Our navy customer runs one rescue ship that must fetch crews from disabled submarines.
We fit out that ship, and need a crewed, free-swimming submarine rescue vehicle with the gear that launches and recovers it over the stern.

1. One complete set a year. This is a premium product: reliability comes before price.
2. Working depth 400 m, in sea water.
3. Three crew, and 16 survivors a trip. Survivors may be at 5 bar while the crew stay at atmospheric pressure.
4. It mates with the NATO rescue seat (STANAG 1297), within 1,750 mm diameter.
5. Survivors leave under pressure into the ship's deck chamber. Its trunk bolts on with 24 M12 on a 940 mm circle; clear opening at least 750 mm.
6. Vehicle no larger than 10.3 m long, 3.6 m wide and 4.1 m high. Everything together, at most 65 t.
7. Six hours under water without the ship, and 2 knots.
8. It can lift 20 kg of debris at 1.4 m reach.
9. With main power lost on the bottom, the crew can still make it rise.
10. The launching gear may stand on 11 m of the deck's width and 5.8 m forward of the stern edge. The deck lies 4 m above the water. The vehicle's lifting point must travel from 3 m inboard of that edge to 7 m outboard, with the ship pitched 5°.
11. Hoist at 0.4 m/s, and follow waves at 1.3 m/s. While the vehicle is carried between sea and deck it must not swing freely, nor fall if a lifting line fails.
12. The ship supplies oil at 280 bar, and 24 V.
13. Swimmers work around it at the surface; its guards must take a pull of 1 kN.
14. The maker is a steel fabrication yard. One set a year pays for no dies or moulds, and large weldments can go on the boring mill only once.

**Design reasoning**

**What 400 m and a pitching stern ask**

1. *Sea pressure.* 1,025 × 9.81 × 400 = 4.02 MPa on everything that stays dry.
2. *Lifted load.* I allow 28 t, or 275 kN, for the vehicle with people and trapped water. At 7 m beyond the stern edge this moment sizes the launching gear.
3. *Changing weight.* Sixteen survivors bring about 1.3 t aboard at depth. The vehicle has to lose as much.

**Two pressures in one hull**

4. *A cylinder, not a sphere.* The chamber holds about 10.6 m³. A sphere of that volume is 2.7 m across, a metre more than a 1,650 mm cylinder, and the mating skirt must still go beneath it. The cylinder also suits two benches, each with eight places at 430 mm.
5. *Shell.* It is 20 mm S355, rolled. Hoop stress is 4.02 × 825 / 20 = 166 MPa. T-frames hold it round.
6. *A bolted bulkhead between chamber and cockpit.* One welded hull would leave only the hatches and the bow viewport for fitting out. Instead both compartments are outfitted through open ends and clamped to a 29.5 mm bulkhead by 20 M20. At 5 bar each bolt carries 0.5 × π/4 × 1,464² / 20 = 42 kN. The flanges meet it metal to metal, each with three O-rings.
7. *Hatches.* The stern opening is 860 mm, the others 600 mm. The stern and skirt lids open inward, so the sea pushes them off their seats. At the stern that is 4.02 × π/4 × 916² = 2.65 MN, on six bayonet lugs. Seats and lugs are cut after welding, and a twin-lip seal holds pressure from either side.
8. *Skirt.* Pumped down on the seat, it is pressed on with about 8 MN. A steel land takes that, not the rubber. The 20 mm cone sees about 4.02 × 699 / (20 × cos 42.5°) = 190 MPa.

**Weight that can be shed**

9. *Batteries outside, in two pods.* Twelve lead-acid crates inside would take 1.3 m³ of cabin and bring hydrogen to the survivors. Outside, each pod hangs on two pins, which a hand pump draws. That is the way up without power.
10. *Energy.* 2 × 120 V × 460 Ah = 110 kWh. With 80% usable, six hours allow a mean of 14.7 kW.
11. *Side tanks.* They hold 1.35 t of water, which is pumped out as survivors board. Drop weights would serve once. At 30 l/min it takes 45 minutes. Syntactic foam makes the vehicle neutral; four air tanks raise it at the surface.

**Moving and working under water**

12. *Axes on the vehicle:*
   - Main propellers: at 2 knots, drag is about ½ × 1,025 × 0.8 × 8 m² × 1.03² = 3.5 kN, or 3.6 kW. Two direct-drive motors give 100 N m at 700 rpm, 7.3 kW each.
   - Swivels, ±20°: 2 kN of thrust 0.38 m behind the pivot asks at most 0.8 kN m. A 40/25 ram pulls 766 mm² × 18 MPa = 13.8 kN at about 0.14 m, 1.9 kN m.
   - Four hydraulic thrusters, 35 N m each, push sideways and up. Two tilt, on 700 N m rotary actuators, as do the bow planes.
   - Arm shoulder: the payload asks 20 × 9.81 × 1.43 = 281 N m. With the arm itself I estimate 630 N m in air, against 700.
   - Roll trim: a sliding steel block, for fine trim only.

**Over the stern without a pendulum**

13. *An A-frame, not a slewing crane.* A crane would put the whole moment on one pedestal and leave the vehicle swinging on its rope. Two legs, pivoted 8.26 m apart, let it pass between them.
14. *Luff rams.* Two 300/140 rams run from raked posts to the legs. Their dead centre lies 13° beyond the inboard end of travel. With an upright post on the same base it would fall near 11° inboard, inside the working range.
   - Right out: 2 × 55,292 mm² × 21 MPa × 1.823 m = 4,230 kN m, against an estimated 3,710 with the ship pitched.
   - Right in: 2 × 70,686 × 21 × 0.714 = 2,120 kN m, against an estimated 1,910.
15. *A docking head on jointed frames.* The vehicle is hauled into it and latched by two bolts under a 240 mm lifting head. Damped hinges let the frames follow plumb without swinging; only the head's pitch is undamped. The elbow rests on steel stops, so the frames carry the vehicle without the rope. With 1.5 t of head, and at 1.3 times load, each side takes 188 kN at 1.83 m, 344 kN m. The lower chord, 200 × 300 × 20, is estimated at 210 MPa, and the elbow pins, of alloy steel, at 370 MPa.
16. *Winch.* Two drives give 190 kN m at a rope radius of 0.334 m: 569 kN, twice the load. At 14 rpm that is 0.49 m/s; light, at 44 rpm, 1.54 m/s. A band brake grips the drum itself. The 68 mm rope ends in two eyes on a 150 mm thimble, estimated at 2,300 kN together.

**Making one set a year**

- Frames, cheeks and brackets: profile-cut S355 plate, welded; the elbow tongues are S690QL. Identical plates serve both sides where they can.
- Shells, coamings, drum: cut, rolled, seam-welded.
- Heads, lid domes, skirt, duct skins: spun over mandrels; the duct's is split.
- Sealing faces and the docking frames' pin bores carry 3 mm of stock and are cut in one set-up after welding.
- Guards: bent tube. Casing: folded aluminium.
- Main propellers: investment-cast bronze, whose patterns must be printed to save a wax die. Thruster nozzles and propellers: printed nylon, which needs no mould.
- Bought: motors, rams, actuators, winch drives, windows, valves, batteries, foam, penetrators, electronics except the alarm board.

**Cables and hoses**

- 120 V leaves each pod through a pull-away connector and enters the cockpit through two bolted penetrator plates.
- Gas and oil enter the cockpit through hull stop valves within the pilots' reach.
- Oil for winch and latches climbs the port leg in five pipes, with hose loops at foot and head.

**Order of assembly and service**

1. Weld the chamber; machine seats and flanges; fit lids, floor and benches.
2. Do the same for the cockpit, and bolt both to the bulkhead.
3. Add keel foam, machinery trays, stern thruster and propulsors.
4. Bolt on the skirt, then hang the pods, which slide in past its cone.
5. Add casing, tilting thrusters, bow deck with its thruster, and arm.
6. Weld the foundations to the deck; erect posts, legs, crossbeam, rams, winch and docking frames; haul the vehicle in.

For service, a pod is taken down, its cover comes off and its batteries slide out on one tray.

**Check against the brief**

- Depth: the plain shell's 166 MPa and the cone's 190 are below the 345 at which S355 yields in 20 mm. Buckling, the skirt's knuckle, the openings and the lid lugs have to be worked out before the pressure test.
- People: met, 3 and 16 places. The 5 bar split is to be tested, after a sum of the bulkhead's bending.
- Rescue seat: met on size, 1,730 mm over the bumper; sealing to be tested.
- Deck chamber: the joint is met, 24 M12 on 940 mm. The clear opening is missed: the seat is 860 mm wide, but the lid opens only to 90°, and its dome then leaves about 550 mm in line with the seat. The lid must be dished into the chamber instead: its face then leaves 430 + 356 = 786 mm. Its strength and its yoke's room have to be worked out.
- Vehicle size: met with the propulsors swung over: 9.31 × 3.25 × 3.71 m.
- Mass: 59 t by my sum of the pieces, under 65 t. That leaves about 6 t for the changes, which must still be added up; to be weighed.
- Six hours, 2 knots, 20 kg: to be tested, once the loads are summed against 14.7 kW. Reach is met, 1.64 m from the slew axis.
- Rising without power: pods release by hand. Their weight in water, and how a pumped-down skirt is flooded without power, have to be worked out; to be tested.
- Deck space: met, 9.8 × 5.2 m with hoses.
- Travel: met, 3.8 m inboard to 7.8 m outboard. With the ship pitched 5°, plumb shifts by about 0.3 m, which leaves 3.5 and 7.5 m. The swing rams then stop about 2.3° short of plumb at either end, but reach it at the 3 and 7 m asked. The 6 m hoist leaves about 1.5 m for wave troughs. At 1.3 m/s, waves over about 7 s would snatch the rope taut; how much more the winch must pay out has to be worked out.
- Hoist speeds: met by rating, 0.49 and 1.54 m/s; on the thinner ropes, at a radius of 0.324 m, 0.48 and 1.49 m/s.
- Swinging and line failure: missed between water and head, where the vehicle hangs on the rope alone. It must hang on two ropes of half the section, 48 mm each, from the same drum: either alone holds 2,300 / 2 = 1,150 kN, four times the load. The drum's room for both is still to be checked. Steadying lines must be added at bow and stern; their weight eats into the luff's 11%. Once it is latched, the frames are damped and sized to hold it; load test to come. In pitch it still swings freely, so the head needs dampers there as in roll; their size and their room have to be worked out.
- Ship's supplies: met for the launching gear in pressure and voltage, 280 bar and 24 V. Hoisting takes at least 275 kN × 0.4 m/s / 28 MPa = 236 l/min: can the ship give that? Charging the 120 V pods needs a charger, which isn't in this set. Has the ship mains for one?
- Guards: met on the hull's steel rails, at most about 120 MPa at 1 kN, at the stern guards' outer corners; the softest steel here, 316, yields at 200. The tower's handrail stands on 5 mm casing sheet and is to be tested.
- Yard: one milling for each large weldment is planned; how the tool reaches the seats that face into the hull has to be worked out. The foam is drawn as moulded, and must be cut from stock blocks.
- Cost: not costed.

Weak spots that stay open:
- The vehicle trims only a few degrees, so a steeply lying submarine is out of reach. What angle does the navy need?
- The luff has 11% in hand when right in; its moment must be summed again with the changes aboard.
- The elbow tongue's inner corner has a local peak that is estimated just under the yield of S355, 315 MPa in this thickness. People hang from it, so the tongues are S690QL, which yields at 650 MPa; welds and fatigue have to be worked out.
- The thruster tilts have no separate end stops. They need them, unless hoses and nozzles prove free over the actuators' whole 190°.
- Swung ducts stand 0.2 m outside the guard rails. Grilles must keep swimmers from these blades and from those of the four thrusters, whose nozzles are open too. The thrusters' blades lie only 54 mm inside, within a finger's reach, so the gaps must be narrow: their width has to be worked out, and the thrust they cost has to be measured.
- Wear life is untested; for how many dives must it last?

The model below shows the tongues in S690QL, but none of the other changes yet. All of those hold up its release, and so does all that must still be worked out or summed.

design.py (build123d, millimetres) builds the pieces and their assembly, and ends with product, the parts list, where each made piece names the folder of its shop programs. Its other words: bodies: what moves as one, the first standing still; joins: how the copies of a body hold; joints: a tree, each at 0 in the pose drawn; flexible: thin and springy; stops: copies that meet at the end of a range; loops: pins that close a linkage; couples: gears, screws, belts and cables; cables: drawn only; order: each copy with the way it comes from, and how far; show: about six seconds of the product at work; stands: false if it is held, hung or bolted down; mounted: what a wall, door or bench holds; bends: pressed aside as the other moves; edge: stands at a table's edge; yearly: how many are made in a year; spec: the ratings, loads, sizes and flows of such a product; drives: what moves each axis; tools: tool points with their payload. Part 1 of 9:

FILE: design.py
from collections import namedtuple
from contextlib import contextmanager
from math import acos, asin, atan, atan2, copysign, cos, degrees, dist, hypot, pi, radians, sin, tan
from typing import NamedTuple

from build123d import *

HOME = Location()
STANDS = (Align.CENTER, Align.CENTER, Align.MIN)
HANGS = (Align.CENTER, Align.CENTER, Align.MAX)
UP, DOWN, FORE, AFT, RIGHT, LEFT = (Vector(v) for v in ((0, 0, 1), (0, 0, -1), (0, 1, 0), (0, -1, 0), (1, 0, 0), (-1, 0, 0)))
SIDES = {1: "starboard", -1: "port"}
CLEAR = {3: 3.4, 6: 6.6, 8: 9, 10: 11, 12: 13.5, 16: 17.5, 20: 22, 24: 26}  # ISO 273 medium
PITCH = {3: 0.5, 6: 1, 8: 1.25, 10: 1.5, 12: 1.75, 16: 2, 20: 2.5, 24: 3, 36: 2}  # ISO 261 coarse, but M36 x 2
HEXAGONS = {12: (18, 7.5), 16: (24, 10), 20: (30, 12.5), 24: (36, 15)}  # ISO 4017: across flats, height
SOCKETS = {3: (5.5, 2.5), 6: (10, 5), 8: (13, 6), 10: (16, 8)}  # ISO 4762: head, key
CIRCLIP = (40, 37.5, 1.75)  # DIN 471: shaft, groove, thickness
PIN_PLAY, BOND_PLAY, BEARING_PRESS, BRONZE_PRESS, BUSH_PRESS, CUP_PRESS = 0.3, 0.04, 0.012, 0.03, 0.09, 0.6  # on the diameter
GASKET_T, GASKET_GAP = 5, 4  # flat gaskets are squeezed by a fifth
FIT_UP = 0.8  # on the radius, where a ring slides along a rolled shell; it lies against one side, and the weld fills the gap on the other
WELD_STOCK = 3  # on each face and bore that is cut after welding
S355, PIN_STEEL, INOX, ALU, SHEET_ALU, NEOPRENE = "structural steel S355", "alloy steel 42CrMo4", "stainless steel 316", "aluminium 6061-T6", "aluminium 5052-H32", "rubber CR"
WHITE, RED, YELLOW, ORANGE, BLUE, TAN = "#ecebe4 paint", "#cf2620 paint", "#e2a512 paint", "#e8641b paint", "#1f62b0 paint", "#d2a368 paint"
BLACK, GREY, TANK_GREY, BRONZE_GREY, WINCH_GREY, PIN_GREY = "#1b1c1f paint", "#6c7075 paint", "#8a9ba3 paint", "#26241d paint", "#c9c6bd paint", "zinc steel"
BRIGHT, RUBBER, ROPE = "stainless steel", "black rubber", "#8f8a55 plastic"


def polar(radius, angle):
    return radius * cos(radians(angle)), radius * sin(radians(angle))


def spaced(diameter, count, start=0):
    return [polar(diameter / 2, start + 360 * k / count) for k in range(count)]


def grid(dx, dy, x=0, y=0):
    return sorted({(x + i * dx / 2, y + j * dy / 2) for i in (-1, 1) for j in (-1, 1)})


def both(points):
    """A half outline and its mirror image about x = 0."""
    return [*points, *((-p[0], *p[1:]) for p in reversed(points) if p[0])]


def mandrel(radius, depth, skirt, steps):
    """A dished head's inside, as the spinning mandrel is tabulated: short cones for the curve"""
    return [(radius * sin(pi / 2 * k / steps), depth * (1 - cos(pi / 2 * k / steps))) for k in range(steps + 1)] + [(radius, depth + skirt)]


def included(a, b, third):
    return degrees(acos((a * a + b * b - third * third) / (2 * a * b)))


# The vehicle: y from the stern ring, z from the hull's axis.
HULL_R, HULL_T, HEAD_SKIRT = 825, 20, 50
HULL_IN = HULL_R - HULL_T
STERN_CENTRE, BOW_CENTRE, HULL_JOINT = 950, 7350, 5700
SHELL_START = STERN_CENTRE + HEAD_SKIRT
BULKHEAD_T, JOINT_FLANGE_T = 29.5, 60 - WELD_STOCK  # the bulkhead is 30 plate, ground on both faces
SHELL_L = (HULL_JOINT - JOINT_FLANGE_T - SHELL_START) / 2
HEAD_MANDREL = mandrel(HULL_IN, HULL_IN, HEAD_SKIRT, 18)
COMMAND_Y = HULL_JOINT + BULKHEAD_T + JOINT_FLANGE_T
COMMAND_L = BOW_CENTRE - HEAD_SKIRT - COMMAND_Y
# The flanges meet the bulkhead metal to metal. Two O-rings keep the sea from the bolts, and a third the air of the compartment
JOINT_CIRCLE, JOINT_CORD, JOINT_GROOVE, JOINT_SEALS = 1520, 7, (9.5, 5.5), {"Inner": 732, "Middle": 786, "Outer": 808}
JOINT_BOLTS = spaced(JOINT_CIRCLE, 20, 9)
JOINT_BORE, JOINT_FIXTURE = 1420, spaced(1438, 12, 15)  # the holes hold the flange while it is cut
GUIDE_PINS, GUIDE_PIN_D, GUIDE_PIN_PLAY, GUIDE_PIN_DEPTH, GUIDE_PIN_L = spaced(JOINT_CIRCLE, 2, 90), 22, 1.2, 35, 120  # they carry the bulkhead, and lead the command module in
BULKHEAD_GLAND, BULKHEAD_GAS, BULKHEAD_VALVE = (560, 300), [(-560, 300), (-600, 130)], (0, -680)
STOP_VALVE_Y, STOP_VALVE_ANGLES = 5905, (1, 14, 22, 35)  # every gas and oil line enters through a valve that the pilots can reach
STERN_VALVES = {"Equalising valve": -28, "Hull stop valve": -36}  # the chamber's vent, and the ship's air for its decompression
FRAME_R, FRAME_WEB_T, FRAME_FLANGE_T, FRAME_FLANGE_W = 720, 15, 12, 70  # T-frames
CHAMBER_FRAMES, COMMAND_FRAMES = (1300, 1900, 2500, 3100, 3700, 4680, 5280), (6050, 7250)
SKIRT_Y, TOWER_Y = 4190, 6650
LIFT_Y = SKIRT_Y  # over the centre of mass

# Hatches: z from the seat's face, the way that the lid opens; the hinge lies at -x.
# The sea presses the stern and skirt lids against their bayonets, with 2700 and 1400 kN, and so locks them. With the pressures equal, the greased lips
# of the seal press with 0.25 N/mm: that holds the lid where it is set, and two hands turn it with 180 N each (the small lids with 140, and 190 from the back).
# The lips stand 2 proud, and follow the 0.6 that play and strain open at 400 m. Seats, lugs and grooves are cut after welding.
Hatch = namedtuple("Hatch", "name bore dish wall hoop hoop_t hinge ring_wall ring_h")
STERN_HATCH, SMALL_HATCH = Hatch("Stern", 860, 180, 25, 120, 70, 185, 60, 140), Hatch("Small", 600, 125, 20, 70, 54, 155, 45, 110)
COAMING_T = 30
SEAT_T, LID_T, LID_LUG_T, JIG_HOLE = 50 - WELD_STOCK, 60 - WELD_STOCK, 60 - 2 * WELD_STOCK, CLEAR[8]
TRANSFER_BOLTS = spaced(940, 24, 7.5)  # for transfer under pressure, the deck chamber's trunk passes inside the hoop and bolts to the stern seat's back
LID_IN, SEAL_LAP, HOOP_LAP, LID_LAP, RING_LUG_LAP, LID_LUG_LAP, COAMING_LAP = -20, 20, 35, 36, 53, 76, 93  # radii beyond the clear bore
COAMING_OUT, LUG_PAD_LAP = COAMING_LAP + COAMING_T, RING_LUG_LAP - 8
LUGS, LID_LUG_ANGLE, RING_LUG_ANGLE, BAYONET, RAMP, RAMP_ANGLE = 6, 22, 24, 30, 3, 6
BAYONET_PLAY, LUG_ROOT, HINGE_LAP = 0.15, (12, 2, 5), 111
RING_LUG_Z = LID_LUG_T + BAYONET_PLAY
LIP_SEAL, LIP_GROOVE = (14, 15), (16, 13)
SEAL_CORD, SEAL_GROOVE, SEAL_STRETCH = 10, (12, 8), 1
HINGE_W, YOKE_T, YOKE_HALF, YOKE_BACK, HANDLE_D, HANDLE_L, HANDLE_LAP = 150, 20, 38, 78, 30, 110, 10
YOKE_GAP = HINGE_W + 0.6
HINGE_UNITS, HINGE_PILOT, HINGE_HEX, HINGE_SOCKET, HINGE_ARM_T, HINGE_SCREWS = {"Spring": 280, "Damped": 80}, 40, 24, 24.2, 12, [(52, 0), (78, 0)]
HINGE_KNOB, HINGE_ARM_ANGLE, HINGE_STOP_W = (40, 36), 25, 30
BOSS_D, BOSS_T, TRUNNION_D, YOKE_BORE, HUB_T, WINDOW = 250, 60, 110, 115, 60, (70, 25)
WINDOW_SCREWS, RETAINER_T, SIGHT_D = spaced(180, 8, 22.5), 16, 50
WINDOW_POCKET = WINDOW[1] + 2 * GASKET_GAP
TRUNNION_L, TRUNNION_CAP_T, TRUNNION_CAP_SCREWS = HUB_T + 0.5, 8, spaced(90, 4, 45)
TRUNNION_CAP_D, TRUNNION_CAP_STOP = 140, (30, 60)
TOWER_BOSS_Z = 205
HANDLES, BACK_HANDLES, LID_VALVE_ANGLE = (-70, 10, 110), (-105, 75), -BAYONET / 2  # round the locked lid
HATCH_OPEN, SKIRT_HATCH_OPEN = 90, 140  # the skirt's lid lies back, clear of its hatchway
COAMINGS = {"Stern": 214, "Bulkhead": 80, "Skirt": 337, "Tower": 610}  # lengths behind the seat's face
STERN_SEAT_Y, SKIRT_SEAT_Z, TOWER_SEAT_Z = 292, -675, 1250
SMALL_COAMING_D, STERN_COAMING_D, STERN_RING_D = SMALL_HATCH.bore + 2 * COAMING_OUT, STERN_HATCH.bore + 2 * COAMING_OUT, STERN_HATCH.bore + 2 * (COAMING_LAP + STERN_HATCH.ring_wall)
TOWER_COLLAR_D, TOWER_COLLAR_H = SMALL_COAMING_D + 2 * (FIT_UP + COAMING_T), 310  # it makes good the shell that the tower cuts away: 115 MPa round the opening at 400 m

# Bow viewport and penetrator plates
VIEW_SEAT = (900, 610, 100)
VIEW_SEAT_Y, VIEW_FLANGE, VIEW_RETAINER_T, VIEW_RETAINER_BORE = 7990, (780, 46), 20, 738
VIEW_BOLTS = spaced(845, 16)
PENETRATOR_Y, PENETRATOR_X, PENETRATOR_SEAT, PENETRATOR_T = 6280, 780, (300, 210, 60), 30
PENETRATOR_BOLTS, PENETRATOR_GLANDS, POWER_GLANDS = spaced(260, 8, 22.5), *([spaced(140, 7)[k] for k in ways] for ways in ((1, 3, 4, 6), (0, 2, 5)))
GLAND_THREAD, POWER_THREAD, GLAND_STUD, GLAND_L = 24, 36, 44, 70

CASING_T, CASING_Z, CASING_EDGE = 5, 1020, (960, 380)
CASING = [(-CASING_EDGE[0], CASING_EDGE[1]), (-640, CASING_Z - CASING_T / 2, 150), (640, CASING_Z - CASING_T / 2, 150), CASING_EDGE]
CASING_SLOPE = (Vector(*CASING[3]) - Vector(*CASING[2][:2])).normalized()
FRAME_T, STERN_FRAME_Y, BOW_FRAME_Y, END_FRAME_R = 20, 1030, 7290, 890
PANELS = {"Aft": (1040, 3300), "Middle": (3305, 5715), "Fore": (5720, 7280)}
TILT_Y, TILT_X, TILT_Z = 4950, 495, 830
CASING_FRAME_T = 15
TILT_FRAME_Y = TILT_Y + 75 + CASING_FRAME_T / 2
CASING_FRAMES = (1150, 2175, 3200, 3400, TILT_FRAME_Y, 5590, 5830, 7170)
CASING_WINDOW, CASING_JUNCTION = [(600, 960, 15), (865, 440, 20), (775, 440, 20), (600, 640, 60)], (200, 920)
# Four air tanks lie under the casing's flanks, open to the sea below. Their valves vent them to dive; blown, they lift 0.55 t,
# whatever is in the side tanks, and bring the casing clear of the water
AIR_TANKS, AIR_TANK_L, AIR_TANK_END_T, AIR_TANK_VALVE = {"Middle": (3480, FORE), "Fore": (6000, AFT)}, 1150, 12, (574, 970)
AIR_TANK = [(760, 400), (540, 670, 15), (540, CASING_Z - CASING_T)]
# Foam makes the vehicle neutral and level with its crew aboard and 1.35 t in its side tanks. Under the casing it is bedded on the hull;
# at the keel it is threaded on two rods that pass through its hanger and the bow frame
FOAM_L, FOAM_GAP, FOAM_STARTS = 500, 12, (1160, 1665, 2185, 2690, 5060)
KEEL_FOAM, KEEL_FOAM_L, FOAM_HANGER_T = both([(340, -700), (340, -960), (430, -1000), (430, -1500, 100)]), 730, 10
KEEL_FOAM_STARTS = [BOW_FRAME_Y - FRAME_T / 2 - 2 * KEEL_FOAM_L - FOAM_HANGER_T, BOW_FRAME_Y - FRAME_T / 2 - KEEL_FOAM_L, BOW_FRAME_Y + FRAME_T / 2]
FOAM_ROD_D, FOAM_ROD_L, FOAM_RODS = 30, KEEL_FOAM_STARTS[2] + KEEL_FOAM_L - KEEL_FOAM_STARTS[0], [(-200, -960), (200, -1260)]
FOAM_TAB, FOAM_TAB_WINDOW = both([(320, -700), (260, -1340, 60)]), (330, [(0, -1090)])
LIFT_SADDLE_T, LIFT_SPAN, LIFT_PLATE_T, LIFT_SHOULDER, LIFT_TOP, LIFT_NECK, LIFT_HEAD = 30, 470, 60, 1290, 1340, (120, 300), (240, 60)
# The rope's end is parted into two soft eyes, which are seized side by side on a thimble round the lift pin.
# A swimmer undoes the pin's keeper screw and draws it to cast the vehicle off, and hooks on the same way.
LIFT_EYE, LIFT_EYE_T, LIFT_GAP, LIFT_PIN_D, LIFT_PIN_Z, KEEPER_R = (65, 205), 25, 114, 70, 130, 54
EYE_ROPE_D, EYE_PITCH, EYE_L = 48, 54, 390
THIMBLE_D, THIMBLE_RIM, THIMBLE_W, THIMBLE_GROOVE_R = 150, 180, LIFT_GAP - 1, 26
LIFT_FACE, LIFT_GRIP = LIFT_TOP + LIFT_NECK[1] + LIFT_HEAD[1], LIFT_GAP + 2 * LIFT_EYE_T
SAIL_T, SAIL_H, SAIL_BORE = 4, 226, 960
SAIL_MANDREL = [(0, 0), (495, 0), (511, 2), (526, 9), (538, 20), (546, 34), (580, SAIL_H - 40), (580, SAIL_H - SAIL_T)]
NOSE_R, NOSE_FOOT, DECK_T = 640, 560, 10
NOSE = [(NOSE_R, BOW_FRAME_Y + FRAME_T / 2), (NOSE_R, 8040, 590), (-NOSE_R, 8040, 590), (-NOSE_R, BOW_FRAME_Y + FRAME_T / 2)]
DECK_BOLTS = [(-450, BOW_FRAME_Y), (-150, BOW_FRAME_Y), (150, BOW_FRAME_Y), (450, BOW_FRAME_Y)]
BOW_THRUSTER_Y = 7750
DECK_LAMPS, DECK_CAMERA, DECK_SONAR = [(-430, 7720), (430, 7720)], (-240, 7920), (240, 7900)
AFT_FITTINGS = {"Transponder": (0, 1300), "Strobe": (330, 2850), "Emergency buoy": (-200, 2900), "Camera": (-300, 1250)}
MIDDLE_FITTINGS = {"Telephone transducer": (0, 4680), "VHF aerial": (360, 5400), "Camera": (-380, 3520)}

# Side tanks, bottles and their outriggers. The tanks flood through their aft valves and vent through their fore ones. Their 1.35 t of ballast is pumped out
# at depth for the 1.3 t of 16 survivors, who sit within 0.12 m of the tanks' middle
OUTRIGGERS, OUTRIGGER_T, ANODE_AT = (3000, 3900, 4500, 5200), 15, (1372, 110)
TANK, TANK_R, TANK_T, TANK_SPAN = (1130, -170), 300, 10, (2800, 5250)
TANK_BAFFLES, BAFFLE_T = (3560, 4490), 4  # they keep the water from running to one end
TANK_MANDREL = mandrel(TANK_R - TANK_T, 200, 40, 10)
BOSS_PROUD, DIP_TUBE = 14, [(0, 0, 0), (0, 0, 260), (-270, 0, 260)]
BOTTLE_R, BOTTLE_L, BOTTLE_SCREW, CLAMP_GAP, CAP_EAR = 122, 1350, 150, 3, 25
OXYGEN, AIR, AIR_Y, AIR_SADDLES = (1180, 275), (800, 1040), 1300, (1600, 2250)
LANE, LANE_D = (835, -395), 110

# Guards
RAIL_D, RAIL_WALL, RAIL_BEND, RAIL_X, RAIL_Z = 60, 4, 120, 1400, 272
HOOP_R, HOOP_D, HOOP_Y, STUB_ANGLE, GUARD_Z, POST_Y = 530, 76, 40, 58, 600, 700
RAIL_SPAN, GUARD_ARM_Y = (2700, 5690), 5830
STUB = polar(HOOP_R + 21, STUB_ANGLE)
STUB_X = GUARD_Z / tan(radians(STUB_ANGLE))
UPPER_GUARD = [(STUB[0], HOOP_Y, STUB[1]), (STUB_X, HOOP_Y, GUARD_Z), (RAIL_X, HOOP_Y, GUARD_Z), (RAIL_X, 1000, 485), (RAIL_X, 1900, RAIL_Z), (RAIL_X, RAIL_SPAN[0], RAIL_Z)]
LOWER_GUARD = [(STUB[0], HOOP_Y, -STUB[1]), (STUB_X, HOOP_Y, -GUARD_Z), (RAIL_X, HOOP_Y, -GUARD_Z), (RAIL_X, 1000, -430), (1290, 1900, -620), (1290, 2314, -620)]
BOW_FACE = BOW_FRAME_Y + FRAME_T / 2
PLANE_GUARD = [(RAIL_X, 5760, RAIL_Z), (RAIL_X, 6000, RAIL_Z), (1570, 6350, 430), (1570, 6750, 430), (865, 7050, 200), (865, BOW_FACE - FRAME_T, 200)]
SHELF_Z, SHELF_T, SHELF_X = -770, 12, 700
BUMPER = both([(870, BOW_FACE, -420), (870, 7600, -420), (SHELF_X, 8150, SHELF_Z - RAIL_D / 2), (SHELF_X, 8950, SHELF_Z - RAIL_D / 2), (350, 9270, SHELF_Z - RAIL_D / 2)])
BROW_Z = 330
BROW = both([(865, BOW_FACE, BROW_Z), (865, 7700, BROW_Z), (SHELF_X, 8150, BROW_Z), (SHELF_X, 8500, BROW_Z), (400, 8700, 680)])
BOW_POST_Y = 8320
CROWN_D, CROWN_WALL, CROWN_Z, CROWN_X, CROWN_Y, CROWN_POSTS = 50, 4, 1620, 500, 640, grid(1000, 760)
CROWN = [(CROWN_X, 0, 0), (CROWN_X, CROWN_Y, 0), (-CROWN_X, CROWN_Y, 0), (-CROWN_X, 0, 0)]
ARM_ROOTS, ARM_LEVELS = (785, 830, 875), (485, -415)  # where the propulsor arms meet the stern frame
STAY_BOLTS = [(-50, -970), (-50, -900)]
JUNCTION, BOW_JUNCTION, KEEL_JUNCTION = (160, 90), (0, 920), (220, 1720)
STERN_EYES, STERN_EYE_D = [(-630, -640), (630, -640)], (110, 36)
BOW_LAMPS, STERN_GUSSETS = [(-800, 520), (800, 520)], (0, 135, 180, 45, 225, 315)
TOW_PAD_W, TOW_PAD_T, TOW_PAD_Z, TOW_HOLES = 300, 30, -690, [(-95, -625), (95, -625)]

POD, POD_R, POD_T, POD_SPAN, POD_RIB_R, POD_RIB_T = (890, -890), 400, 12, (2090, 6200), 425, 20
POD_MANDREL = mandrel(POD_R - POD_T, POD_R - POD_T, HEAD_SKIRT, 14)
POD_RIBS, POD_HANGERS, HANGER_T, FORK_T = range(2750, 5551, 400), (2350, 5950), 30, 20
FORK_OFFSET = HANGER_T / 2 + 1 + FORK_T / 2
RELEASE_PIN, RELEASE_D, RELEASE_BOLTS, RELEASE_FOOT_T = (1060, -430), 40, [(-55, 0), (55, 0)], 16
POD_RING_IN, FLANGE_SEAL_R, POD_DROP = 726, 374, [(0, -40), (300, -330), (130, -380), (0, -600)]
POD_FLANGE, POD_COVER_T, POD_BOLTS = (860, 720, 40 - WELD_STOCK), 25 - WELD_STOCK, spaced(832, 16)
# For charging, a plug is taken out of each end and the pod is blown through with air. Shut, a catalyst turns what the cells give off back to water,
# a sensor at the top warns at 1% of hydrogen, and a relief valve keeps the pressure off the cover
POD_GLANDS, GLAND_BOSS = [(8, -14), (8, 14), (10, 0)], (60, 40)
POD_HEAD_FITTINGS, POD_COVER_FITTINGS = ("Pod connector", "Pod connector", "Bleed plug"), ("Pod relief valve", "Bleed plug", "Hydrogen sensor")
# The tray's flanges slide under hooks on every bearer, and five bolts hold it fore and aft against 9 g. Its leads end in a plug just inside the cover,
# from which fixed tails run aft beneath it
POD_BEARERS, POD_FLOOR, POD_BEARER_T, POD_CABLE_WAY, POD_CABLE_Z = (2250, 2950, 3750, 4550, 5350, 6150), -285, 25, (160, 40), -338
CRATE, CRATE_PITCH, CRATES, CRATE_START, CRATE_SCREW_Z = (420, 500, 520), 520, 6, 2590, 40  # 24 V each, stowed so as to trim the vehicle
CRATE_POSTS, POST_H, FUSE = grid(0, CRATE[1] - 100), 30, (50, 60, 36)
POD_TRAY_T, POD_TRAY_SPAN = 5, (2110, 6180)
POD_TRAY, POD_HOOK = both([(-255, 82.5), (-212.5, 82.5, 10), (-212.5, 2.5, 10)]), (226, 256, 86)
POD_TRAY_SCREWS, POD_CASES_Y = range(-160, 161, 80), 5990
SKID, SKID_SPAN = (80, 50, 5), (2680, 5620)

# Mating skirt; its seal fits the NATO rescue seat (STANAG 1297)
SKIRT_R, SKIRT_T, SKIRT_RIM_Z = 750, 20, -1735
SKIRT_TOP = SKIRT_SEAT_Z - COAMINGS["Skirt"]
SKIRT_MANDREL = [(0, 0), (380, 0), (387, 1), (393, 3), (398, 6), (403, 11), (684, 318), (704, 346), (718, 377), (727, 410), (SKIRT_R - SKIRT_T, 444), (SKIRT_R - SKIRT_T, SKIRT_TOP - SKIRT_T - SKIRT_RIM_Z)]
SKIRT_BORE, SKIRT_FLANGE_T, SKIRT_BOLTS, SKIRT_GLANDS = 620, 50 - WELD_STOCK, spaced(680, 16), (-112, -78, 70)
SKIRT_VIEW, SKIRT_VIEW_AT, SKIRT_VIEW_TILT, SKIRT_BRACKET_T = [("Lamp", 0), ("Camera", 90), ("Lamp", 180)], (555, 350), 20, 12  # they look down on the rescue seat from inside
SKIRT_FIXTURE = spaced(680, 8, 11.25)  # holes that hold the flange while it is cut
SKIRT_RIM, SEAL_FACE, SEAL_OUT, SEAL_T, SEAL_SCREWS = (1680, 1400, 40), 1610, 1720, (10, 20), spaced(1650, 12, 15)
SEAL_LAND, BUMPER_T, BUMPER_BOND = (1430, 25), 20, 0.2  # the land takes the 8 MN of mating, with the seal squeezed by a sixth

# Keel trays
TRAY_X, TRAY_T, TRAY_Z, KEEL_Z, KEEL_T, TRAY_BOLTS_Z = 400, 6, -1230, -930, 25, (-830, -900)
TRAY = [(-TRAY_X - 3, -790), (-TRAY_X - 3, TRAY_Z + 3, 60), (TRAY_X + 3, TRAY_Z + 3, 60), (TRAY_X + 3, -790)]
TRAY_SPAN, TRAY_HANGERS, TRIM_SPAN, TRIM_HANGERS = (1570, 3300), (1850, 3230), (5040, 5660), (5080, 5620)
TRAY_FLOOR = TRAY_Z + TRAY_T
PINGER = (0, -1180)
PACK_FEET, VALVE_FEET, PUMP_FEET = grid(160, 520), grid(160, 0), grid(180, 0)
POWER_PACKS, VALVE_PACKS, BALLAST_PUMPS = grid(380, 0, 0, 2250), [(-235, 2790), (0, 2790), (235, 2790)], grid(360, 0, 0, 3080)
KEEL_FITTINGS = {"Doppler log": (0, 2250), "Telephone transducer": (0, 2950)}
FOOT_THREAD = [{"male": False, "d": 12, "pitch": PITCH[12], "from": [0, 0, 0], "to": [0, 0, 28]}]

# Main propulsors: z forward from the swivel's axis, x up.
SWIVEL_X, SWIVEL_Y, SWIVEL_RANGE = 1170, 560, 20
DUCT_IN, DUCT_OUT, DUCT_T, DUCT_NOSE, DUCT_L = 285, 345, 4, -260, 240
DUCT_MANDREL = [(0, 0), (311, 0), (322, 2), (332, 9), (339, 19), (DUCT_OUT - DUCT_T, 30), (DUCT_OUT - DUCT_T, 90), (DUCT_IN + DUCT_T + 14, DUCT_L - 14), (DUCT_IN + DUCT_T + 9, DUCT_L - 6), (DUCT_IN + DUCT_T, DUCT_L)]
DUCT_VENT_D, DUCT_VENTS = 14, (-168, -12, 12, 168)  # the hollow duct floods and drains through them
MOTOR_D, MOTOR_BORE, MOTOR_L, CAP_T, CAP_SCREWS = 200, 170, 280, 14, spaced(185, 6, 30)
STATOR_L, ROTOR_D, ROTOR_BORE = 220, 119, 45
THRUST_BEARING, NOSE_BEARING, FACE_SEAL, RESOLVER = (40, 80, 36), (30, 62, 16), (40, 62, 20), (17, 52, 26)
SPIGOT, TAIL_L, NOSE_L, KEEPER_T, KEEPER_SCREWS = 12, 190, 100, 5, spaced(110, 4, 45)
# Three ports lead into the winding space: the oil goes in through the compensator and bleeds at the top; the resolver has the port on the axis
NOSE_FACE, NOSE_PORTS = 50, dict(zip(("Bleed plug", "Oil compensator", "Power penetrator"), spaced(114, 3)))
SHOULDER_Z = MOTOR_L / 2 - SPIGOT
HUB_D, HUB_SPAN, HUB_BORE, KEY, SHAFT_TAIL = 120, (-425, -335), 35, (10, 8, 60), -460
PROP_R, PROP_PITCH = 280, 320
MAIN_BLADE = [(40, 70, 22), (100, 110, 18), (190, 160, 12), (PROP_R + 2, 170, 6)]  # radius, chord, thickness
STRUT_T, STRUT_TOP, PIVOT_D, PIVOT_BOSS_D, BUSH_OUT, BUSH_L = 30, 330, 40, 80, 44, 40
# The struts are welded to a sleeve, whose bore and both pivot bores are then cut in one fixture. The motor slides in and is screwed on
SLEEVE_D, SLEEVE_L, SLEEVE_PLAY, MOTOR_FLANGE_T, SLEEVE_SCREWS = 236, 100, 0.3, 12, spaced(218, 6, 30)
SLEEVE_FIXTURE = spaced(218, 3)  # holes that hold the weldment while it is bored
ARM_T, TILLER_R, TILLER_Z, TILLER_T, RAM_POST = 50, 150, -365, 20, (830, 710)
TRUNNION_SCREWS = grid(0, 70)

# Hydraulic thrusters: z along the jet from the spider's middle, the foot toward +y.
NOZZLE = [(146, 20), (169, 20), (169, 45), (167, 100), (160, 160), (150, 160), (146, 110)]
SPIDER_T, SPIDER_FOOT, NOZZLE_SCREWS, MOTOR_SCREWS, INSERT = 40, 195, spaced(315, 4, 45), spaced(90, 4, 45), (9, 13)
THRUSTER_HUB, THRUSTER_BLADE, THRUSTER_PITCH = (80, 50, 115), [(25, 45, 22), (70, 85, 15), (146, 120, 5)], 260
HUB_WASHER, HUB_RECESS = (50, CLEAR[8], 5), 10
STERN_THRUSTER = (-50, 540, -935)
STAY_T, STAY_H, STAY_WEB_T = 10, 120, 6
STAY = [(-95, STERN_THRUSTER[1] + SPIDER_FOOT + 5), (25, STERN_THRUSTER[1] + SPIDER_FOOT + 5, 25), (25, STERN_FRAME_Y - FRAME_T / 2 - 5, 25), (-95, STERN_FRAME_Y - FRAME_T / 2 - 5)]

# Helical rotary actuators: the axis along z, the foot toward -y.
Actuator = namedtuple("Actuator", "name case length foot foot_holes foot_screw flange span circle screw link_t")
LARGE_ACTUATOR = Actuator("Large actuator", 120, 150, 75, (70, 100), 12, 100, 184, 70, 10, 10)
SMALL_ACTUATOR = Actuator("Small actuator", 84, 104, 55, (48, 70), 8, 70, 130, 48, 8, 8)
STOCK_D, STOCK_PCD, STOCK_FLANGE_T, TILT_FOOT_X = 50, 70, 20, 1100
PLANE_X, PLANE_Y, PLANE_Z, PLANE_ROOT, PLANE_CHORD, PLANE_R, PLANE_T, PLANE_RIB_T = 940, 6800, 80, 1110, 480, 700, 3, 10
PLANE_SPAN = PLANE_X + TILT_FOOT_X - TILT_X - PLANE_ROOT
PLANE_SHIFT = -70  # of the chord's middle from the stock

# Rams: the base pin along y at the origin, the rod toward +x.
Ram = namedtuple("Ram", "name bore rod tube pin eye_w closed stroke neck bush bare", defaults=[0, 5])
SWIVEL_RAM = Ram("Swivel ram", 40, 25, 50, 20, 25, 280, 125, 26, bush=24)
SHOULDER_SCREW = (20, 25, 16, 18)  # ISO 7379: shoulder, its length, thread, its length

# Roll trim
# The weight is a fine trim only; the tilting thrusters heel the vehicle by 5 degrees
TRIM_Y, TRIM_Z, TRIM_WEIGHT, TRIM_RAILS, TRIM_RAIL_D, TRIM_TRAVEL = 5350, -1080, (440, 240, 200), (-150, 150), 40, 150
TRIM_BARREL, TRIM_ROD_D, TRIM_BOLTS = (70, 440), 36, grid(0, 110)

# The arm on the bow shelf. A link: z along its own axis, y along the link.
SHELF_SPAN, ARM_AT, ARM_POSE, ARM_SWEEP, ARM_PAYLOAD = (8480, 8940), (-560, 8760, -610), (-90, 70, -80, -10, 0), 95, 20
SHELF_TOP = SHELF_Z + SHELF_T
Link = namedtuple("Link", "name on carries length width crossed")
LINKS = [Link("Turret", LARGE_ACTUATOR, LARGE_ACTUATOR, 130, 130, True), Link("Upper arm", LARGE_ACTUATOR, LARGE_ACTUATOR, 405, 120, False),
         Link("Forearm", LARGE_ACTUATOR, SMALL_ACTUATOR, 295, 110, False), Link("Wrist link", SMALL_ACTUATOR, SMALL_ACTUATOR, 95, 92, True), Link("Wrist link", SMALL_ACTUATOR, None, 95, 92, False)]
ARM_JOINTS = ("arm slew", "arm shoulder", "arm elbow", "wrist pitch", "wrist yaw")
ROLL_UNIT, ROLL_FEET, TOOL_BOLTS = (90, 100, 116), spaced(68, 4), spaced(50, 4, 45)  # case, its length, to the flange; ISO 9409-1-50-4-M6
PALM_T, FINGER_T, PALM_W, JAW_Z, JAW_OPEN, GRIP_AT = 10, 8, 100, 100, 60, 240
PALM = [(45, PALM_T / 2), (-SMALL_ACTUATOR.foot - PALM_T / 2, PALM_T / 2, 24), (-SMALL_ACTUATOR.foot - PALM_T / 2, 220, 24), (-15, 295)]
ARM_VALVES = (330, 8810)
SHELF_TOOLS = [("Lamp", (-200, 8560)), ("Camera", (-60, 8560)), ("Wire cutter", (120, 8560)), ("Jet pump", (340, 8560)), ("Lamp", (600, 8550))]

BEARERS, BEARER_T, FLOOR_Z, KNEE_Z, AISLE = (*CHAMBER_FRAMES[1:], *COMMAND_FRAMES, TOWER_Y), 15, -560, -300, 400
BAYS, BAY, FLOOR_T, FLOOR_TABS, SEAT_SCREW_X = (2200, 2800, 3400, 4980, 6350, 6950), 600, 5, (150, 300), 590
CONSOLE_SCREW_X = 440
TROUGH_T, TROUGH_L, SPIGOT_Z, TANK_SPIGOT = 3, 480, -690, (22, 18, 20)  # 50 l each
TROUGH = [(-340, FLOOR_Z), (-340, -640, 12), (-200, -745, 12), (200, -745, 12), (340, -640, 12), (340, FLOOR_Z)]
# The floor tanks are shut, and each breathes through a hose that rises 1 m above it. They hold 100 l between them, which the cockpit's two can take in.
TANK_VENT, STANDPIPE_TOP = (-340 - TROUGH_T / 2, FLOOR_Z - 18), (775, 35)
SHEET_T, BENCH_SPAN, CUSHION, CUSHIONS, SEAT_PITCH = 4, (1850, 5630), (220, 420, 50), 8, 430
BENCH = [(AISLE - 12, KNEE_Z - 60), (AISLE - 12, KNEE_Z + SHEET_T / 2, 10), (640, KNEE_Z + SHEET_T / 2, 10), (700, 0, 10), (660, 240)]
CEILING_Z, CEILING_SPAN, CEILING_HANGERS, CEILING_SCREW_X = 640, (1560, 5400), (1900, 3100, 5280), 200
CEILING = [(-260, CEILING_Z - 50), (-260, CEILING_Z - SHEET_T / 2, 10), (260, CEILING_Z - SHEET_T / 2, 10), (260, CEILING_Z - 50)]
CONSOLE_SPAN, PANEL_X = (6030, 7290), 520
CONSOLE = [(AISLE + 5, KNEE_Z + SHEET_T / 2), (PANEL_X + SHEET_T / 2, KNEE_Z + SHEET_T / 2, 10), (PANEL_X + SHEET_T / 2, 440)]
ARCH_Z, MONITORS = 330, [(-300, 470), (0, 500), (300, 470)]
ALARM_BOARD, BOARD_HOLES, BOARD_AT, STANDOFF = (120, 80, 1.6), grid(108, 68), (6950, 330), 12
COUCH, COUCH_Y, CREW_SEAT, CREW_SEATS = (560, 540, 240), 6950, (300, 400, 260), grid(340, 0, 0, 6350)

# Bought cases: size, and where each is screwed on; the first size lies across the ceiling, or along a console.
CASES = {"Scrubber": (300, 460, 190), "Breathing manifold": (70, 800, 70), "Cabin lamp": (70, 300, 50), "Atmosphere monitor": (140, 200, 80), "Extinguisher": (130, 440, 130),
         "Motor drive": (420, 260, 130), "Contactor box": (420, 200, 130), "Emergency battery": (330, 170, 130), "Gyro": (180, 180, 130), "Control computer": (200, 180, 120),
         "Gas panel": (360, 260, 50), "Switch panel": (360, 260, 45), "Sonar display": (300, 230, 50), "Hand pump": (260, 110, 90), "Monitor": (280, 200, 45), "Stop button": (80, 80, 70), "Joystick": (80, 80, 40),
         "Cockpit scrubber": (300, 180, 170), "Leak probe": (80, 26, 22), "Trim pump": (110, 220, 100), "Battery plug": (220, 56, 60), "Hydrogen catalyst": (220, 56, 110)}
OVERHEAD = [("Scrubber", 0, 2200), ("Scrubber", 0, 4900), ("Extinguisher", 0, 2780), ("Atmosphere monitor", 0, 3330), ("Cabin lamp", 0, 1740), ("Cabin lamp", 0, 4200),
            ("Breathing manifold", -190, 3700), ("Breathing manifold", 190, 3700), ("Trim pump", 0, 3740)]
BEHIND = {1: [("Motor drive", 6620, 50), ("Contactor box", 6620, 310), ("Emergency battery", 7030, 20)],
          -1: [("Motor drive", 6620, 50), ("Control computer", 6620, 310), ("Emergency battery", 7030, 20), ("Gyro", 7030, 250)]}
IN_FRONT = {1: [("Gas panel", 6220, 270), ("Hand pump", 6220, 30), ("Stop button", 7150, 330), ("Cockpit scrubber", 6830, 195), ("Extinguisher", 6350, -190)],
            -1: [("Switch panel", 6220, 270), ("Sonar display", 6220, 15), ("Breathing manifold", 6820, 400), ("Atmosphere monitor", 7215, 200)]}
LYING = ("Extinguisher", "Breathing manifold")  # turned a quarter on their consoles
JOYSTICK_AT = (460, 7080)
PROBE_Z, PROBE_FRAMES, LIMBER_HOLES = -788, (2500, 5280, 6050), (20, grid(140, 0, 0, -786))  # a probe lies in the bottom of each bilge: aft of the skirt, before it, and in the cockpit

# The launch frame: y from the luffing pivots out over the stern, z from the deck.
AXIS_Z, HEAD_Y, ROLL_Z = 3990, 4090, 6130
PIVOT_Z, LEG_L, LEAN, LUFF_RANGE = 1720, 8990, 22.4, (-50, 40)
BOX_T, CHEEK_T, CLEVIS_GAP, MAIN_PIN = 16, 40, 252, 140
MAIN_GRIP, CHEEK_OFFSET = CLEVIS_GAP + 2 * CHEEK_T, (CLEVIS_GAP + CHEEK_T) / 2
PIN_HEADS = {40: (76, 12, 8, spaced(58, 2)), 70: (110, 20, 10, spaced(90, 2)), 90: (170, 20, 12, spaced(135, 4, 45)), 140: (220, 20, 12, spaced(185, 4, 45))}  # flange, its height, its screws
RAM_X, STRUT_PIN, STRUT_ANGLE, LUG_Y, LUG_Z = 4460, (-1660, 2770), 35, 190, 5900
# The two rams are mirror images, plumbed in parallel: they push while the frame leans inboard, and pull while it leans outboard.
POST_PIN, POST_RAKE, POST_D, POST_WEB_L, POST_EYES, PIVOT_EYE = (-1320, 3380), 24, 530, 2300, (2130, 2900), (-450, 1200)
FOUNDATION_X, FOUNDATION_Y, FOUNDATION_Z, WING_X, WING_Y, SOLE_T, TOP_T = (4160, 4700), (-4700, 340), 960, 3920, -840, 25, 30
BASE_Z = FOUNDATION_Z + CHEEK_T
POST_BOLTS = [(x, y) for x in (3910, 4665) for y in range(-760, 241, 200)]
# Welded chocks take the strut's shear. Its bolts stand evenly about the strut's line, and take only the uplift
STRUT_HEEL, STRUT_FOOT, POST_BASE_Y, CHOCK = round(STRUT_PIN[0] - (STRUT_PIN[1] - FOUNDATION_Z) / tan(radians(STRUT_ANGLE))), (-4650, -3450), (-860, 320), (480, 80)
FOUNDATION_BAYS, SOLE_LAND = (FOUNDATION_Y[0] + BOX_T / 2, STRUT_HEEL, -3500, WING_Y + BOX_T, FOUNDATION_Y[1] - BOX_T / 2), 60
STRUT_BOLTS = [(RAM_X + d, STRUT_HEEL + y) for d in (-190, 190) for y in range(-350, 351, 100)]
STRUT, STRUT_NOSE, DOUBLER_T, STRUT_PIN_D = (250, 200, 12), 150, 25, 90
MANIFOLD, MANIFOLD_T, MANIFOLD_AT, MANIFOLD_FEET = (560, 160, 90), 20, (-500, 740), grid(500, 100)
LEG_D, FOOT_X, FOOT_Z, LEG_OUT, LEG_IN, PIVOT_BUSH = 700, (4020, 4240), 1000, (4100, 6000), (3470, 6600), 155
PIVOT_GRIP = FOOT_X[1] - FOOT_X[0] + 4 + 2 * CHEEK_T
SADDLE_Z, FACE_Z, DIAPHRAGMS = LEG_L - 140, 500, (6750, 8300)
LUG_BOX, LUG_X = (5480, 6120, 6500), RAM_X + MAIN_GRIP / 2
LUG_NOTCH = LUG_Y - 270, LUG_Y + 110, LUG_Z - 155
BEAM_D, BEAM_T, BEAM_X, BEAM_END, BEAM_FLANGE, BEAM_BOLTS = 700, 20, 3320, 4150, 840, spaced(775, 24, 7.5)
BEAM_EYES, LEG_EYES, EYE_T = {-2490: 0, -1900: 0, -245: 0, 540: 0, 1980: 160}, (1000, 1500, 4750), 25  # the beam's are turned so far from its top
PIPES, PIPE_D, PIPE_SPAN, PIPE_BRACKETS = [(130 + 95 * k, 290) for k in range(5)], 34, (700, 5520), (760, 2110, 3850, 5420)
PIPE_CLAMP = (70, 76, 45)
VALVE_X, VALVE_BLOCK, VALVE_AT, VALVE_BOLTS, CRADLE_T = -2320, (400, 620, 560), (60, 8290), grid(300, 500), 12
CRADLE_RUNG, CRADLE_RUNGS = (34, 26), grid(390, 250, VALVE_AT[0], 7835)
CLINOMETER_AT, CLINOMETER_R, CLINOMETER_ARC = (50, 3610), 190, (185, 295)
FLOODLIGHT_X, FLOODLIGHT_AT = 3030, (-130, 8500)
LUFF_RAM = Ram("Luff ram", 300, 140, 350, MAIN_PIN, 250, 3850, 2860, 340)
RAM_FLANGE, RAM_FLANGE_BOLTS = (380, 50), spaced(342, 24)

# Winch: z along the drum, with a drive in each end. Together they pull 570 kN, twice the vehicle's weight, and hoist it at 0.5 m/s.
# In the waves their motors swing to a third of their displacement, and the constant-tension valves follow the vehicle at up to 1.5 m/s
WINCH_Z, DRUM_D, DRUM_T, DRUM_SPAN, DRUM_FLANGE, DRUM_FLANGES, COIL_D, ROPE_D = 7980, 600, 20, (-690, 890), 1130, (-690, -360, 220, 540, 780), 736, 68
WINCH_CHEEKS, WINCH_CHEEK_T, WINCH_BOLTS = (-815, 1015), 30, grid(860, 120, 0, 8760) + grid(730, 120, 0, 8760)
DRIVE_BOLTS, DRUM_BOLTS, DRIVE_FLANGE_T = spaced(370, 20), spaced(470, 24, 7.5), 30
DRUM_WALL, DRUM_GUARD, GUARD_AT, HOIST = 30, (200, 200, 8, 480), (-510, 8540), 6000
WINCH_ACCUMULATOR, WINCH_ACCUMULATOR_AT = (140, 420, 85), (-480, 8370)
HOIST_RATIO = round(radians(COIL_D - ROPE_D) / 2, 2)
# The band brake grips the drum itself, and the load wraps it tighter: 70 kN on its slack end holds 220 kN m at a friction of 0.35.
# Angles run about the drum from outboard upward
BAND_W, BAND_T, LINING_T, BAND_GAP, BAND_PIN_R, BAND_PIN_ANGLES = 280, 12, 10, (25, 55), 700, (20, 60)
BAND_X, BAND_R = (DRUM_FLANGES[0] + DRUM_T + DRUM_FLANGES[1]) / 2, DRUM_FLANGE / 2 + LINING_T
BAND_PINS, BAND_LUG_ARC, BRAKE_CYLINDER_D = [polar(BAND_PIN_R, angle) for angle in BAND_PIN_ANGLES], 36, 125

# Docking frames: z along the frame from its hinge, y toward the ship. The rising vehicle folds the elbow against its dampers; once it is latched,
# the winch eases until the elbow lies on its stops again, and the frames carry the laden vehicle alone in a seaway.
SWING_PIN, SWING_RAM_PIN, DROOP, LATTICE_L, LATTICE_X, FOLD = (697, 8832), (500, 8218), 45, 2700, 1540, 92
CHORD, CROSS, BRACE, DIAGONAL, HEAD_BEAM = (200, 400, 16), (200, 200, 12), (120, 120, 6), (100, 80, 5), (150, 250, 12)
TRUSS, HEAD_CROSS = (200, 300, 20), (200, 300, 10)  # the lower frame's chords and cross members
FORK_GAP, LUG_T, TONGUE_T, TONGUE_L, FRAME_PIN, FRAME_BUSH, RAM_PIN = 82, 20, 79.5, 200, 70, 80, 40  # the tongues are 80 plate, ground on both faces
LATCH_GUIDE_T = 80
FRAME_GRIP, LUG_OFFSET, FRAME_HALF = FORK_GAP + 2 * LUG_T, (FORK_GAP + LUG_T) / 2, CROSS[0] / 2
CHORD_Y, CHORD_BACK = FRAME_HALF - CHORD[1] / 2, FRAME_HALF - CHORD[1]
TRUSS_Y, TRUSS_BACK = FRAME_HALF - TRUSS[1] / 2, FRAME_HALF - TRUSS[1]
ELBOW_FORK_T, FORK_JAW, FORK_WEB_T, ELBOW_STOP, ELBOW_SOCKET, ELBOW_THROAT_R = 40, (50, 160), 50, (440, 660), 700, 140
ELBOW_GAP, ELBOW_TONGUE_T, TONGUE_WINDOW, TONGUE_WINDOWS = 102, 99.5, 180, (480, 730)  # 100 plate, ground on both faces and lightened inside the chord
CHORD_IN, UPPER_CROSS, LOWER_CROSS = LATTICE_X - CHORD[0] / 2, (1450, 2400), (800, 1950)

KNEE = (CHORD_IN, 880), (1020, UPPER_CROSS[0] - FRAME_HALF)
INNER_BRACE, OUTER_BRACE = (((x0, UPPER_CROSS[0] + FRAME_HALF), (x1, UPPER_CROSS[1] - FRAME_HALF)) for x0, x1 in ((960, 110), (1130, 1340)))
LOWER_CHORD = (LATTICE_X - 28, LOWER_CROSS[0] + FRAME_HALF), (1037, LOWER_CROSS[1] - FRAME_HALF)
RAM_LUG_H, RAM_LUG_FOOT, SWING_LUG_Z, ELBOW_RAM_X = 130, 170, 2330, 1255
HEAD_X, HEAD_GAP, HEAD_T, HEAD_PLAY = 1170, 340, 30, 2
BEAM_END_T, PITCH_STOP_R, HEAD_PITCH = FRAME_GRIP - HEAD_T - HEAD_PLAY, 114, 20  # the head hangs in gimbals, so that the lift fitting is not bent
ROLL_GRIP, BRAKE_HANGER_T = HEAD_BEAM[0] + HEAD_PLAY + HEAD_T, 28  # the brake band is anchored on the same pin as the head rolls on
BEAM_HALF = HEAD_X - HEAD_PLAY - BEAM_END_T
ELBOW_ARMS = [hypot(FRAME_HALF + RAM_LUG_H, run) for run in (LATTICE_L - UPPER_CROSS[1], LOWER_CROSS[0])]
ELBOW_OPENING = 180 - FOLD - sum(degrees(asin((FRAME_HALF + RAM_LUG_H) / arm)) for arm in ELBOW_ARMS)
SWING_RAM = Ram("Swing ram", 100, 70, 125, RAM_PIN, 80, 1790, 950, 75)
ELBOW_RAM = Ram("Elbow ram", 100, 70, 125, RAM_PIN, 80, 475, 110, 78, bare=25)  # 20 of its stroke are left when the elbow meets its stops

# Docking head: from its roll axis. Its claws stand on the lift plate's shoulders, and the latches lock it on the lift fitting.
LATCH, LATCH_PLAY, LATCH_TRAVEL, LATCH_CYLINDER_X, LATCH_FEET = (260, 160, 60), 12, 90, 445, grid(130, 70)
PLATFORM_Z, PLATFORM_T = AXIS_Z + LIFT_TOP + LIFT_NECK[1] - LATCH[2] - LATCH_PLAY - ROLL_Z, 40
FUNNEL_BORE, FUNNEL_H, CLAW_SLOT = LIFT_HEAD[0] + 24, 110, AXIS_Z + LIFT_SHOULDER + 1 - ROLL_Z - PLATFORM_Z + PLATFORM_T
FUNNEL_R = FUNNEL_BORE / 2 + 34
CLAW_Y, LATCH_NOSE = FUNNEL_R + 2 + HEAD_T / 2, 25
ROLL_PINS, ROLL_RAM_Y = ((750, 370), (600, PLATFORM_Z + RAM_LUG_H)), -HEAD_GAP / 2 - HEAD_BEAM[0] - FRAME_GRIP / 2
ROLL_BRACKET_EDGE = 150  # a web joins each pair of brackets across this edge
ROLL_RAM = Ram("Roll ram", 63, 45, 78, RAM_PIN, 80, 640, 380, 52, bare=50)  # closed, it leaves room for its gaiter's folds
GAITER_D, GAITER_PITCH, GAITER_FOLDS = (58, 80), 45, 5
HANGER_Y, FAIRLEAD_Z, ACCUMULATOR = HEAD_GAP / 2 - HEAD_PLAY - HEAD_T / 2, 120, (-250, -420)
FAIRLEAD_H, FAIRLEAD_BORE, FAIRLEAD_THROAT, FAIRLEAD_BEND = 170, 120, 40, 7 * ROPE_D  # a bell mouth that passes the splice and bends the rope to 14 diameters


def at(origin=(0, 0, 0), z=UP, x=None):
    return Plane(origin, x_dir=x, z_dir=z).location


def across(y, thickness, side=1):
    """The place of a plate that is drawn in (x, z) and stands athwart at station y; side -1 turns it over for port."""
    return at((0, y + side * thickness / 2, 0), AFT * side, RIGHT * side)


def along(x, thickness):
    """The place of a plate that is drawn in (y, z) and is centred on x."""
    return at((x - thickness / 2, 0, 0), RIGHT, FORE)


def level(z, thickness, side=1):
    """The place of a plate that is drawn in (x, y) and is centred on z."""
    return at((0, 0, z - side * thickness / 2), UP * side, RIGHT * side)


def on_face(points, z, way=UP):
    return [at((x, y, z), way) for x, y in points]


def outline(points):
    """A face through (x, y) corners; a third number rounds that corner."""
    face = Face(Wire.make_polygon([p[:2] for p in points]))
    for x, y, *radius in points:
        if radius:
            face = face.fillet_2d(radius[0], [face.vertices().sort_by_distance((x, y, 0))[0]])
    return face if face.normal_at().Z > 0 else -face


def beside(points, by):
    """The open line through points, moved to its left, with its corner radii kept concentric."""
    ways = [(Vector(*b[:2]) - Vector(*a[:2])).normalized() for a, b in zip(points, points[1:])]
    moved = []
    for p, a, b in zip(points, [ways[0], *ways], [*ways, ways[-1]]):
        q = Vector(*p[:2]) + UP.cross(a + b) * (by / (1 + a.dot(b)))
        moved.append((q.X, q.Y, *(r - by * copysign(1, a.cross(b).Z) for r in p[2:])))
    return moved


def strip(middle, thickness):
    """The section of a bent sheet, from its middle line."""
    return outline(beside(middle, thickness / 2) + beside(middle, -thickness / 2)[::-1])


def spun(inside, wall):
    """The section of a shell that is spun over a mandrel."""
    return outline([*inside, *beside(inside, -wall)[:0:-1], (0, -wall)])


def holes(diameter, depth, places):
    with Locations(*places):
        Cylinder(diameter / 2, depth, align=HANGS, mode=Mode.SUBTRACT)


def cut_rounds(diameter, points):
    with Locations(*points):
        Circle(diameter / 2, mode=Mode.SUBTRACT)


def barrel(diameter, length, place, mode=Mode.ADD):
    with Locations(place):
        Cylinder(diameter / 2, length, align=STANDS, mode=mode)


def block(size, origin=(0, 0, 0), mode=Mode.ADD):
    with Locations(origin):
        Box(*size, align=STANDS, mode=mode)


def ring(outside, inside, height, hole=0, points=()):
    with BuildPart() as part:
        with BuildSketch():
            Circle(outside / 2)
            Circle(inside / 2, mode=Mode.SUBTRACT)
            if hole:
                cut_rounds(hole, points)
        extrude(amount=height)
    return part.part


def plate(corners, thickness, *rounds):
    """A flat piece; each of rounds is a diameter and its centres."""
    with BuildPart() as part:
        with BuildSketch():
            add(outline(corners))
            for diameter, points in rounds:
                cut_rounds(diameter, points)
        extrude(amount=thickness)
    return part.part


def oblong(x0, y0, x1, y1, *radius):
    return [(x0, y0, *radius), (x1, y0, *radius), (x1, y1, *radius), (x0, y1, *radius)]


def turned(profile):
    with BuildPart() as part:
        revolve(Plane.XZ * outline(profile), Axis.Z)
    return part.part


def dish(inside, wall, hole=0):
    with BuildPart() as part:
        revolve(Plane.XZ * spun(inside, wall), Axis.Z)
        if hole:
            Cylinder(hole / 2, 4 * inside[-1][1], mode=Mode.SUBTRACT)
    return part.part


def bent_tube(points, diameter, wall, radius):
    with BuildPart() as part:
        with BuildLine() as path:
            FilletPolyline(*points, radius=radius)
        with BuildSketch(Plane(points[0], z_dir=Vector(points[1]) - Vector(points[0]))):
            Circle(diameter / 2)
            Circle(diameter / 2 - wall, mode=Mode.SUBTRACT)
        sweep(path=path.wire())
    return part.part


def box_section(width, height, wall, length, start=0, end=0):
    """Hollow section along z, mitred at its ends by start and end degrees."""
    with BuildPart() as part:
        with BuildSketch(Plane.XY.offset(-width)):
            RectangleRounded(width, height, 2 * wall)
            RectangleRounded(width - 2 * wall, height - 2 * wall, wall, mode=Mode.SUBTRACT)
        extrude(amount=length + 2 * width)
        split(bisect_by=Plane((0, 0, 0), z_dir=(-tan(radians(start)), 0, 1)), keep=Keep.TOP)
        split(bisect_by=Plane((0, 0, length), z_dir=(-tan(radians(end)), 0, 1)), keep=Keep.BOTTOM)
    return part.part


def tapped(d, points, depth, z=0, way=1):
    return [{"male": False, "d": d, "pitch": PITCH[d], "from": [x, y, z], "to": [x, y, z + way * depth]} for x, y in points]


def stud(d, length):
    return [{"male": True, "d": d, "pitch": PITCH[d], "from": [0, 0, 0], "to": [0, 0, -length]}]


def make_bolt(d, length):
    flats, height = HEXAGONS[d]
    with BuildPart() as bolt:
        with BuildSketch():
            RegularPolygon(flats / 2, 6, major_radius=False)
        extrude(amount=height)
        Cylinder(d / 2, length, align=HANGS)
    return bolt.part


def make_cap_screw(d, length):
    head, key = SOCKETS[d]
    with BuildPart() as screw:
        Cylinder(head / 2, d, align=STANDS)
        Cylinder(d / 2, length, align=HANGS)
        with BuildSketch(Plane.XY.offset(d)):
            RegularPolygon(key / 2, 6, major_radius=False)
        extrude(amount=-0.55 * d, mode=Mode.SUBTRACT)
    return screw.part


def make_button_screw(d, length):
    with BuildPart() as screw:
        Cone(0.875 * d, 0.45 * d, 0.55 * d, align=STANDS)
        Cylinder(d / 2, length, align=HANGS)
        with BuildSketch(Plane.XY.offset(0.55 * d)):
            RegularPolygon(0.3125 * d, 6, major_radius=False)
        extrude(amount=-0.33 * d, mode=Mode.SUBTRACT)
    return screw.part


def make_circlip():
    shaft, groove, thickness = CIRCLIP
    with BuildPart() as clip:
        with BuildSketch():
            Circle(groove / 2 + 2 + shaft / 14)
            Circle(groove / 2, mode=Mode.SUBTRACT)
            with Locations((groove / 2, 0)):
                Rectangle(shaft / 2, shaft / 8, mode=Mode.SUBTRACT)
        extrude(amount=thickness)
    return clip.part


def opening(diameter, station, angle):
    """The opening for a tube in a shell that is cut flat and then rolled, so that its edge is radial."""
    rim = [(asin(x / HULL_IN), station + z) for x, z in spaced(diameter + 0.06, 48)]
    loops = [Wire([Edge.make_spline([(y * tan(a), y, z) for a, z in rim], periodic=True, parameters=list(range(49)))]) for y in (0.75 * HULL_R, 1.1 * HULL_R)]
    return Solid.make_loft(loops, ruled=True).rotate(Axis.Z, angle)


def make_aft_shell():
    return ring(2 * HULL_R, 2 * HULL_IN, SHELL_L)


def make_skirt_shell():
    with BuildPart() as shell:
        add(make_aft_shell())
        add(opening(SMALL_COAMING_D, SKIRT_Y - SHELL_START - SHELL_L, 0), mode=Mode.SUBTRACT)
    return shell.part


def stop_valve_bores():
    return [Rot(0, 0, (90 - angle) * side) * at((0, HULL_R + 1, STOP_VALVE_Y - COMMAND_Y), FORE) for side in SIDES for angle in STOP_VALVE_ANGLES]


def make_command_shell():
    with BuildPart() as shell:
        add(ring(2 * HULL_R, 2 * HULL_IN, COMMAND_L))
        add(opening(TOWER_COLLAR_D, TOWER_Y + FIT_UP - COMMAND_Y, 0), mode=Mode.SUBTRACT)
        for side in SIDES:
            add(opening(PENETRATOR_SEAT[0], PENETRATOR_Y - COMMAND_Y, 90 * side), mode=Mode.SUBTRACT)
        holes(GLAND_BOSS[0], 2 * HULL_T, stop_valve_bores())
    return shell.part


def stern_glands():
    return [on_dish(HEAD_MANDREL, HULL_T, 10, -angle) for angle in STERN_VALVES.values()]
